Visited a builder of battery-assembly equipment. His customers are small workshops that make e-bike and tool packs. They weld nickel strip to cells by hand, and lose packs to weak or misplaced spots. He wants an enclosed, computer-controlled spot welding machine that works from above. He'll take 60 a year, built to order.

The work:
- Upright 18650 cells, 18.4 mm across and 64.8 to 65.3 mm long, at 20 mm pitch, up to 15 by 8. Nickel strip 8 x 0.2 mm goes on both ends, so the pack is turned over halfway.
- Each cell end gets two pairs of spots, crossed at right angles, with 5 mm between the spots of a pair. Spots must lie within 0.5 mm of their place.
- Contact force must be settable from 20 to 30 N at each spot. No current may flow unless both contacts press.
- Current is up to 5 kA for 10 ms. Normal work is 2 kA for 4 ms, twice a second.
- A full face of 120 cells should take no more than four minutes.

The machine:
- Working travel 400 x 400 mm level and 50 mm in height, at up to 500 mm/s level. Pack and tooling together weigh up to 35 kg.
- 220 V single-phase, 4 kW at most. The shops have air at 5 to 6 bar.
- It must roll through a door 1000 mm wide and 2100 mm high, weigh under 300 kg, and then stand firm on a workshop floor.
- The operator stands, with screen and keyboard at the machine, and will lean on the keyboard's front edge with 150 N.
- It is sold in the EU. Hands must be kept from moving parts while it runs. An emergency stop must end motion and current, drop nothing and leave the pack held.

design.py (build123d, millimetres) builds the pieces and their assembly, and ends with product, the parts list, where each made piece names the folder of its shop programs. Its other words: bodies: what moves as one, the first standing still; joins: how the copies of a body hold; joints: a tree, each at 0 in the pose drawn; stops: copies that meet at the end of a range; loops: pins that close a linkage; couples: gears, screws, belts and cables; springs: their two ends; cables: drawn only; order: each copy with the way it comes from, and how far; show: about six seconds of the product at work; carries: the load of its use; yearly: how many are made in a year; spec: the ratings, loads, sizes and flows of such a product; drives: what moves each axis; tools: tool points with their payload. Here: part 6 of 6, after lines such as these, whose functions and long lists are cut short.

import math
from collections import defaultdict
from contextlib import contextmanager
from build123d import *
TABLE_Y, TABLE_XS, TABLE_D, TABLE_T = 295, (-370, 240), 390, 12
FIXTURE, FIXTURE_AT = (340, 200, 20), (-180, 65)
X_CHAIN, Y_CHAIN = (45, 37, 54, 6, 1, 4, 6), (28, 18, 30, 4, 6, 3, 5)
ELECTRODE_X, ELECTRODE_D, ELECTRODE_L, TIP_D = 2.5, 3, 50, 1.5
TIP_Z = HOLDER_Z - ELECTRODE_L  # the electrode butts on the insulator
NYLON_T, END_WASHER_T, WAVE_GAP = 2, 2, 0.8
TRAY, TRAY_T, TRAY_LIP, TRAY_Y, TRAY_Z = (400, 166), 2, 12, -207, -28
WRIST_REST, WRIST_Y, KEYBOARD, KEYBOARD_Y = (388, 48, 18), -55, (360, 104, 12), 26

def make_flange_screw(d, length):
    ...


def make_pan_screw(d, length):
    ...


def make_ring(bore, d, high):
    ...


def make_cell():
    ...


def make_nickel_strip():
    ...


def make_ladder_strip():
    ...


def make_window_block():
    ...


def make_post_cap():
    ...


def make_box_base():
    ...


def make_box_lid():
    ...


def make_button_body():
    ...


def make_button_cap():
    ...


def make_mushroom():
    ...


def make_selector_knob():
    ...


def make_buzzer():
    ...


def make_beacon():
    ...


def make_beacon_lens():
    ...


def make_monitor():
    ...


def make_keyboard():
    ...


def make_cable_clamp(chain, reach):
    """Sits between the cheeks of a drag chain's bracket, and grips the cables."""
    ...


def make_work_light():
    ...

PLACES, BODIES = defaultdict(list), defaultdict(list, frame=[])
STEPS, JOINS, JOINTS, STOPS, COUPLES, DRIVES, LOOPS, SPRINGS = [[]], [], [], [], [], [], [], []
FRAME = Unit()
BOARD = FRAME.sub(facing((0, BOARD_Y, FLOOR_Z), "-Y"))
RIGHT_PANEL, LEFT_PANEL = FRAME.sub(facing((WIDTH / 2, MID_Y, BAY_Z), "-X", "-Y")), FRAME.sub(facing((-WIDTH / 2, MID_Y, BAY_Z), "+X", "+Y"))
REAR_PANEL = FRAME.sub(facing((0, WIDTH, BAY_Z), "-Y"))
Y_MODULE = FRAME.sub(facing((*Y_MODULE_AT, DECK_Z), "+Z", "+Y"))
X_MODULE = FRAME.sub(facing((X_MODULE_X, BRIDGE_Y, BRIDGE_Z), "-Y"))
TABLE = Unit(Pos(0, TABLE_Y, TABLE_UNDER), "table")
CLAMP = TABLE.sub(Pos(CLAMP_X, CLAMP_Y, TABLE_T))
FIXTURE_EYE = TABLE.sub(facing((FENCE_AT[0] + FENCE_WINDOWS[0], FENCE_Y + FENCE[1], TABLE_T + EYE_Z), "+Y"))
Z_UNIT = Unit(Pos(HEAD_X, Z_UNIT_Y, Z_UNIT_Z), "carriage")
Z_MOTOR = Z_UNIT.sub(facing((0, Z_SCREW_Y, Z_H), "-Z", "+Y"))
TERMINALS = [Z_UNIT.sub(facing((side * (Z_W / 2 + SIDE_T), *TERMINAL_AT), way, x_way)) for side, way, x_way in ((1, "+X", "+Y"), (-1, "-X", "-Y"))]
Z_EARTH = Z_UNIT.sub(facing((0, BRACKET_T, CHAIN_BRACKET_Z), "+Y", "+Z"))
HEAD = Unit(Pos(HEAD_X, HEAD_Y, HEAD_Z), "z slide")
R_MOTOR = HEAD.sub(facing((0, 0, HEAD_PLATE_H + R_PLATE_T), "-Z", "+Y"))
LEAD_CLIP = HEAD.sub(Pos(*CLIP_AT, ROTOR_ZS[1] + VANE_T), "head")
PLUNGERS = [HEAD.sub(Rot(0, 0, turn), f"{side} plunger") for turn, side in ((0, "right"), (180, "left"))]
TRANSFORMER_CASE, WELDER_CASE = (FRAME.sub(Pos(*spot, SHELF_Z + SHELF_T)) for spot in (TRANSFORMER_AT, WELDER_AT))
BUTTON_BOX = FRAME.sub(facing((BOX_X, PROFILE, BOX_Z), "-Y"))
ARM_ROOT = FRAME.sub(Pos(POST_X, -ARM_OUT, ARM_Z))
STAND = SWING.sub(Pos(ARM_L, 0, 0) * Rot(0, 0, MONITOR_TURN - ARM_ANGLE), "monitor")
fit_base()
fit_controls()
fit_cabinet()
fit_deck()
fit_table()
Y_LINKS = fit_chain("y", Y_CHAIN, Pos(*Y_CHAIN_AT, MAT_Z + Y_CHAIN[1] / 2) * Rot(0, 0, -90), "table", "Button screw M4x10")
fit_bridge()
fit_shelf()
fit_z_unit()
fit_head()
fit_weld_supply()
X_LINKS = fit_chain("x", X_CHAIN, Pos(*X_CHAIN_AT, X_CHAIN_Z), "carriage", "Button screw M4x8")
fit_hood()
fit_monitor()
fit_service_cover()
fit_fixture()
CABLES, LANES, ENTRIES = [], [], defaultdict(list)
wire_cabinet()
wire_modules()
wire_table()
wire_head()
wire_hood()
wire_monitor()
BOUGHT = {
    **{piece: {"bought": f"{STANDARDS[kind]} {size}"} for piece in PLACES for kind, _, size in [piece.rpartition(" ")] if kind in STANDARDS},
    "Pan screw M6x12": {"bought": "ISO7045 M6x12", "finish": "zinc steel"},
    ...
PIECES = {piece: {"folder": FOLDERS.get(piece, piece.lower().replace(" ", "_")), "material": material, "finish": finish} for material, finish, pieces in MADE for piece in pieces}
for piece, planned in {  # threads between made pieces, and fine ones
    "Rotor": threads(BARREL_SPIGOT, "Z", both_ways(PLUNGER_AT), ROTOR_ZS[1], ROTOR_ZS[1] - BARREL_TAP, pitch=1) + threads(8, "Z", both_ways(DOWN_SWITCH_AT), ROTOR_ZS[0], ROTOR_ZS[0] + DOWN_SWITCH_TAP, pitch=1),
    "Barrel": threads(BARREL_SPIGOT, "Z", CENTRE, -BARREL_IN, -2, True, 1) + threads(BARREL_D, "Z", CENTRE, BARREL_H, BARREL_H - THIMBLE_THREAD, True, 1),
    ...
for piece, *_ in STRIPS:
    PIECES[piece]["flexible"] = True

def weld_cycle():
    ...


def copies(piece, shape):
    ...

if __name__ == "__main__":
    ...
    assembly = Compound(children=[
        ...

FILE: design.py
        *copies("X cable clamp", make_cable_clamp(X_CHAIN, 12.3)),  # X cable clamp
        *copies("Box base", make_box_base()),  # Box base
        *copies("Box lid", make_box_lid()),  # Box lid
        *copies("Buzzer", make_buzzer()),  # Buzzer
        *copies("Selector switch", make_button_body()),  # Selector switch
        *copies("Selector cap", make_selector_knob()),  # Selector cap
        *copies("Stop switch", make_button_body()),  # Stop switch
        *copies("Stop cap", make_mushroom()),  # Stop cap
        *copies("Reset switch", make_button_body()),  # Reset switch
        *copies("Reset cap", make_button_cap()),  # Reset cap
        *copies("Start switch", make_button_body()),  # Start switch
        *copies("Start cap", make_button_cap()),  # Start cap
        *copies("Beacon", make_beacon()),  # Beacon
        *copies("Beacon lens", make_beacon_lens()),  # Beacon lens
        *copies("Work light", make_work_light()),  # Work light
        *copies("Window block", make_window_block()),  # Window block
        *copies("Post cap", make_post_cap()),  # Post cap
        *copies("Nylon washer", make_ring(19, 30, NYLON_T)),  # Nylon washer
        *copies("End washer", make_ring(8.4, 24, END_WASHER_T)),  # End washer
        *copies("Wave washer", make_ring(8.4, 16, 0.5)),  # Wave washer
        *copies("Pan screw M6x12", make_pan_screw(6, 12)),  # Pan screw M6x12
        *copies("Monitor", make_monitor()),  # Monitor
        *copies("Keyboard", make_keyboard()),  # Keyboard
        *copies("Flange screw M6x12", make_flange_screw(6, 12)),  # Flange screw M6x12
        *copies("Cell", make_cell()),  # Cell
        *copies("Nickel strip", make_nickel_strip()),  # Nickel strip
        *copies("Ladder strip", make_ladder_strip()),  # Ladder strip
    ])

product = {
    "name": "Battery spot-welding gantry",
    "yearly": 60,
    "pieces": {**PIECES, **BOUGHT},
    "bodies": dict(BODIES),
    "joins": JOINS,
    "joints": JOINTS,
    "stops": STOPS,
    "loops": LOOPS,
    "couples": COUPLES,
    "springs": SPRINGS,
    "drives": DRIVES,
    "tools": [{"on": "Electrode-1", "at": PLUNGERS[0].at(ELECTRODE_X, 0, TIP_Z), "payload_kg": 0},
              {"on": "Table-1", "at": TABLE.at(*FIXTURE_AT, TABLE_T), "payload_kg": 35}],
    # Rails:
    #   220 V AC, 18 A: cord, main switch, breaker C20 with 30 mA trip, filter, terminal row; through fuse terminals 24 V supply, computer, monitor. All terminals are finger-safe.
    #   Earth: cord, terminal row, a wire each to mounting board, frame, Z unit, both doors, the three panels and the service cover.
    #     Motors, weld supply, computer and monitor are earthed through their own cables, and the column through the monitor's four screws.
    #   220 V AC switched, 18 A: terminal row, two contactors in series; three servo drives (6 A, peak 18 A) and weld controller (12 A).
    #   24 V DC, 10 A: power supply, terminal row; controller, safety relay, sensors, beacon, fan, work light; the stepper drive (4 A) through both contactors.
    #   24 V DC safe, 1.1 A, fused at 2 A: safety relay, interface board; its relays work the Z brake, the two solenoids of the clamp valve and the weld trigger.
    #   Weld, 12 V, 5 kA for 10 ms: transformer, two 50 mm2 silicone leads (180 C) through the X chain, lead insulators, slack loops, holders, electrodes.
    #     Warm leads 1.3, electrodes 0.15, joints 0.15 and work 0.5 milliohm take 10.5 V at 5 kA; the usual 2 kA for 4 ms, twice a second, is 180 A rms.
    #   Air, 5 bar: shut-off and regulator on the rear panel, inlet, 5/2 valve, two tubes through the Y chain, throttles, cylinder. The tubes stand among the cables
    # Loads and inputs:
    #   X and Y servos and encoders: drives 1 and 2, a power and an encoder cable each, through the deck.
    #   Z servo, brake and encoder: drive 3 and interface board, three cables through the X chain.
    #   R stepper and encoder: stepper drive, two cables through the X chain.
    #   Six slot sensors, fixture sensor (Y chain), Z home (X chain), R home and two down switches (splitter, X chain), selector, start, weld good: controller inputs.
    #   Each down switch also works a relay of its own on the interface board; the weld trigger's line runs through the contacts of both.
    #   Beacon and buzzer: controller outputs.
    #   Stop button: both channels of the safety relay. It takes the servo drives' torque off, and drops both contactors and the safe rail until reset is pressed
    #     and both mirror contacts are closed. The bistable valve stays as it is, so the clamp neither opens nor closes.
    #     With its torque or its mains off, each servo drive shorts its motor's windings, so that no axis coasts on.
    "cables": CABLES,
    "order": STEPS[0],
    "show": weld_cycle(),
    "carries": [{"on": ["Table-1"], "newtons": 343}],
    "spec": {"grams": 250000,
             "volts": 220, "watts": 4000,
             "loads": [{"on": "Keyboard tray-1", "newtons": 150, "way": [0, 0, -1], "at": STAND.at(0, TRAY_Y + WRIST_Y, TRAY_Z)}]},
}
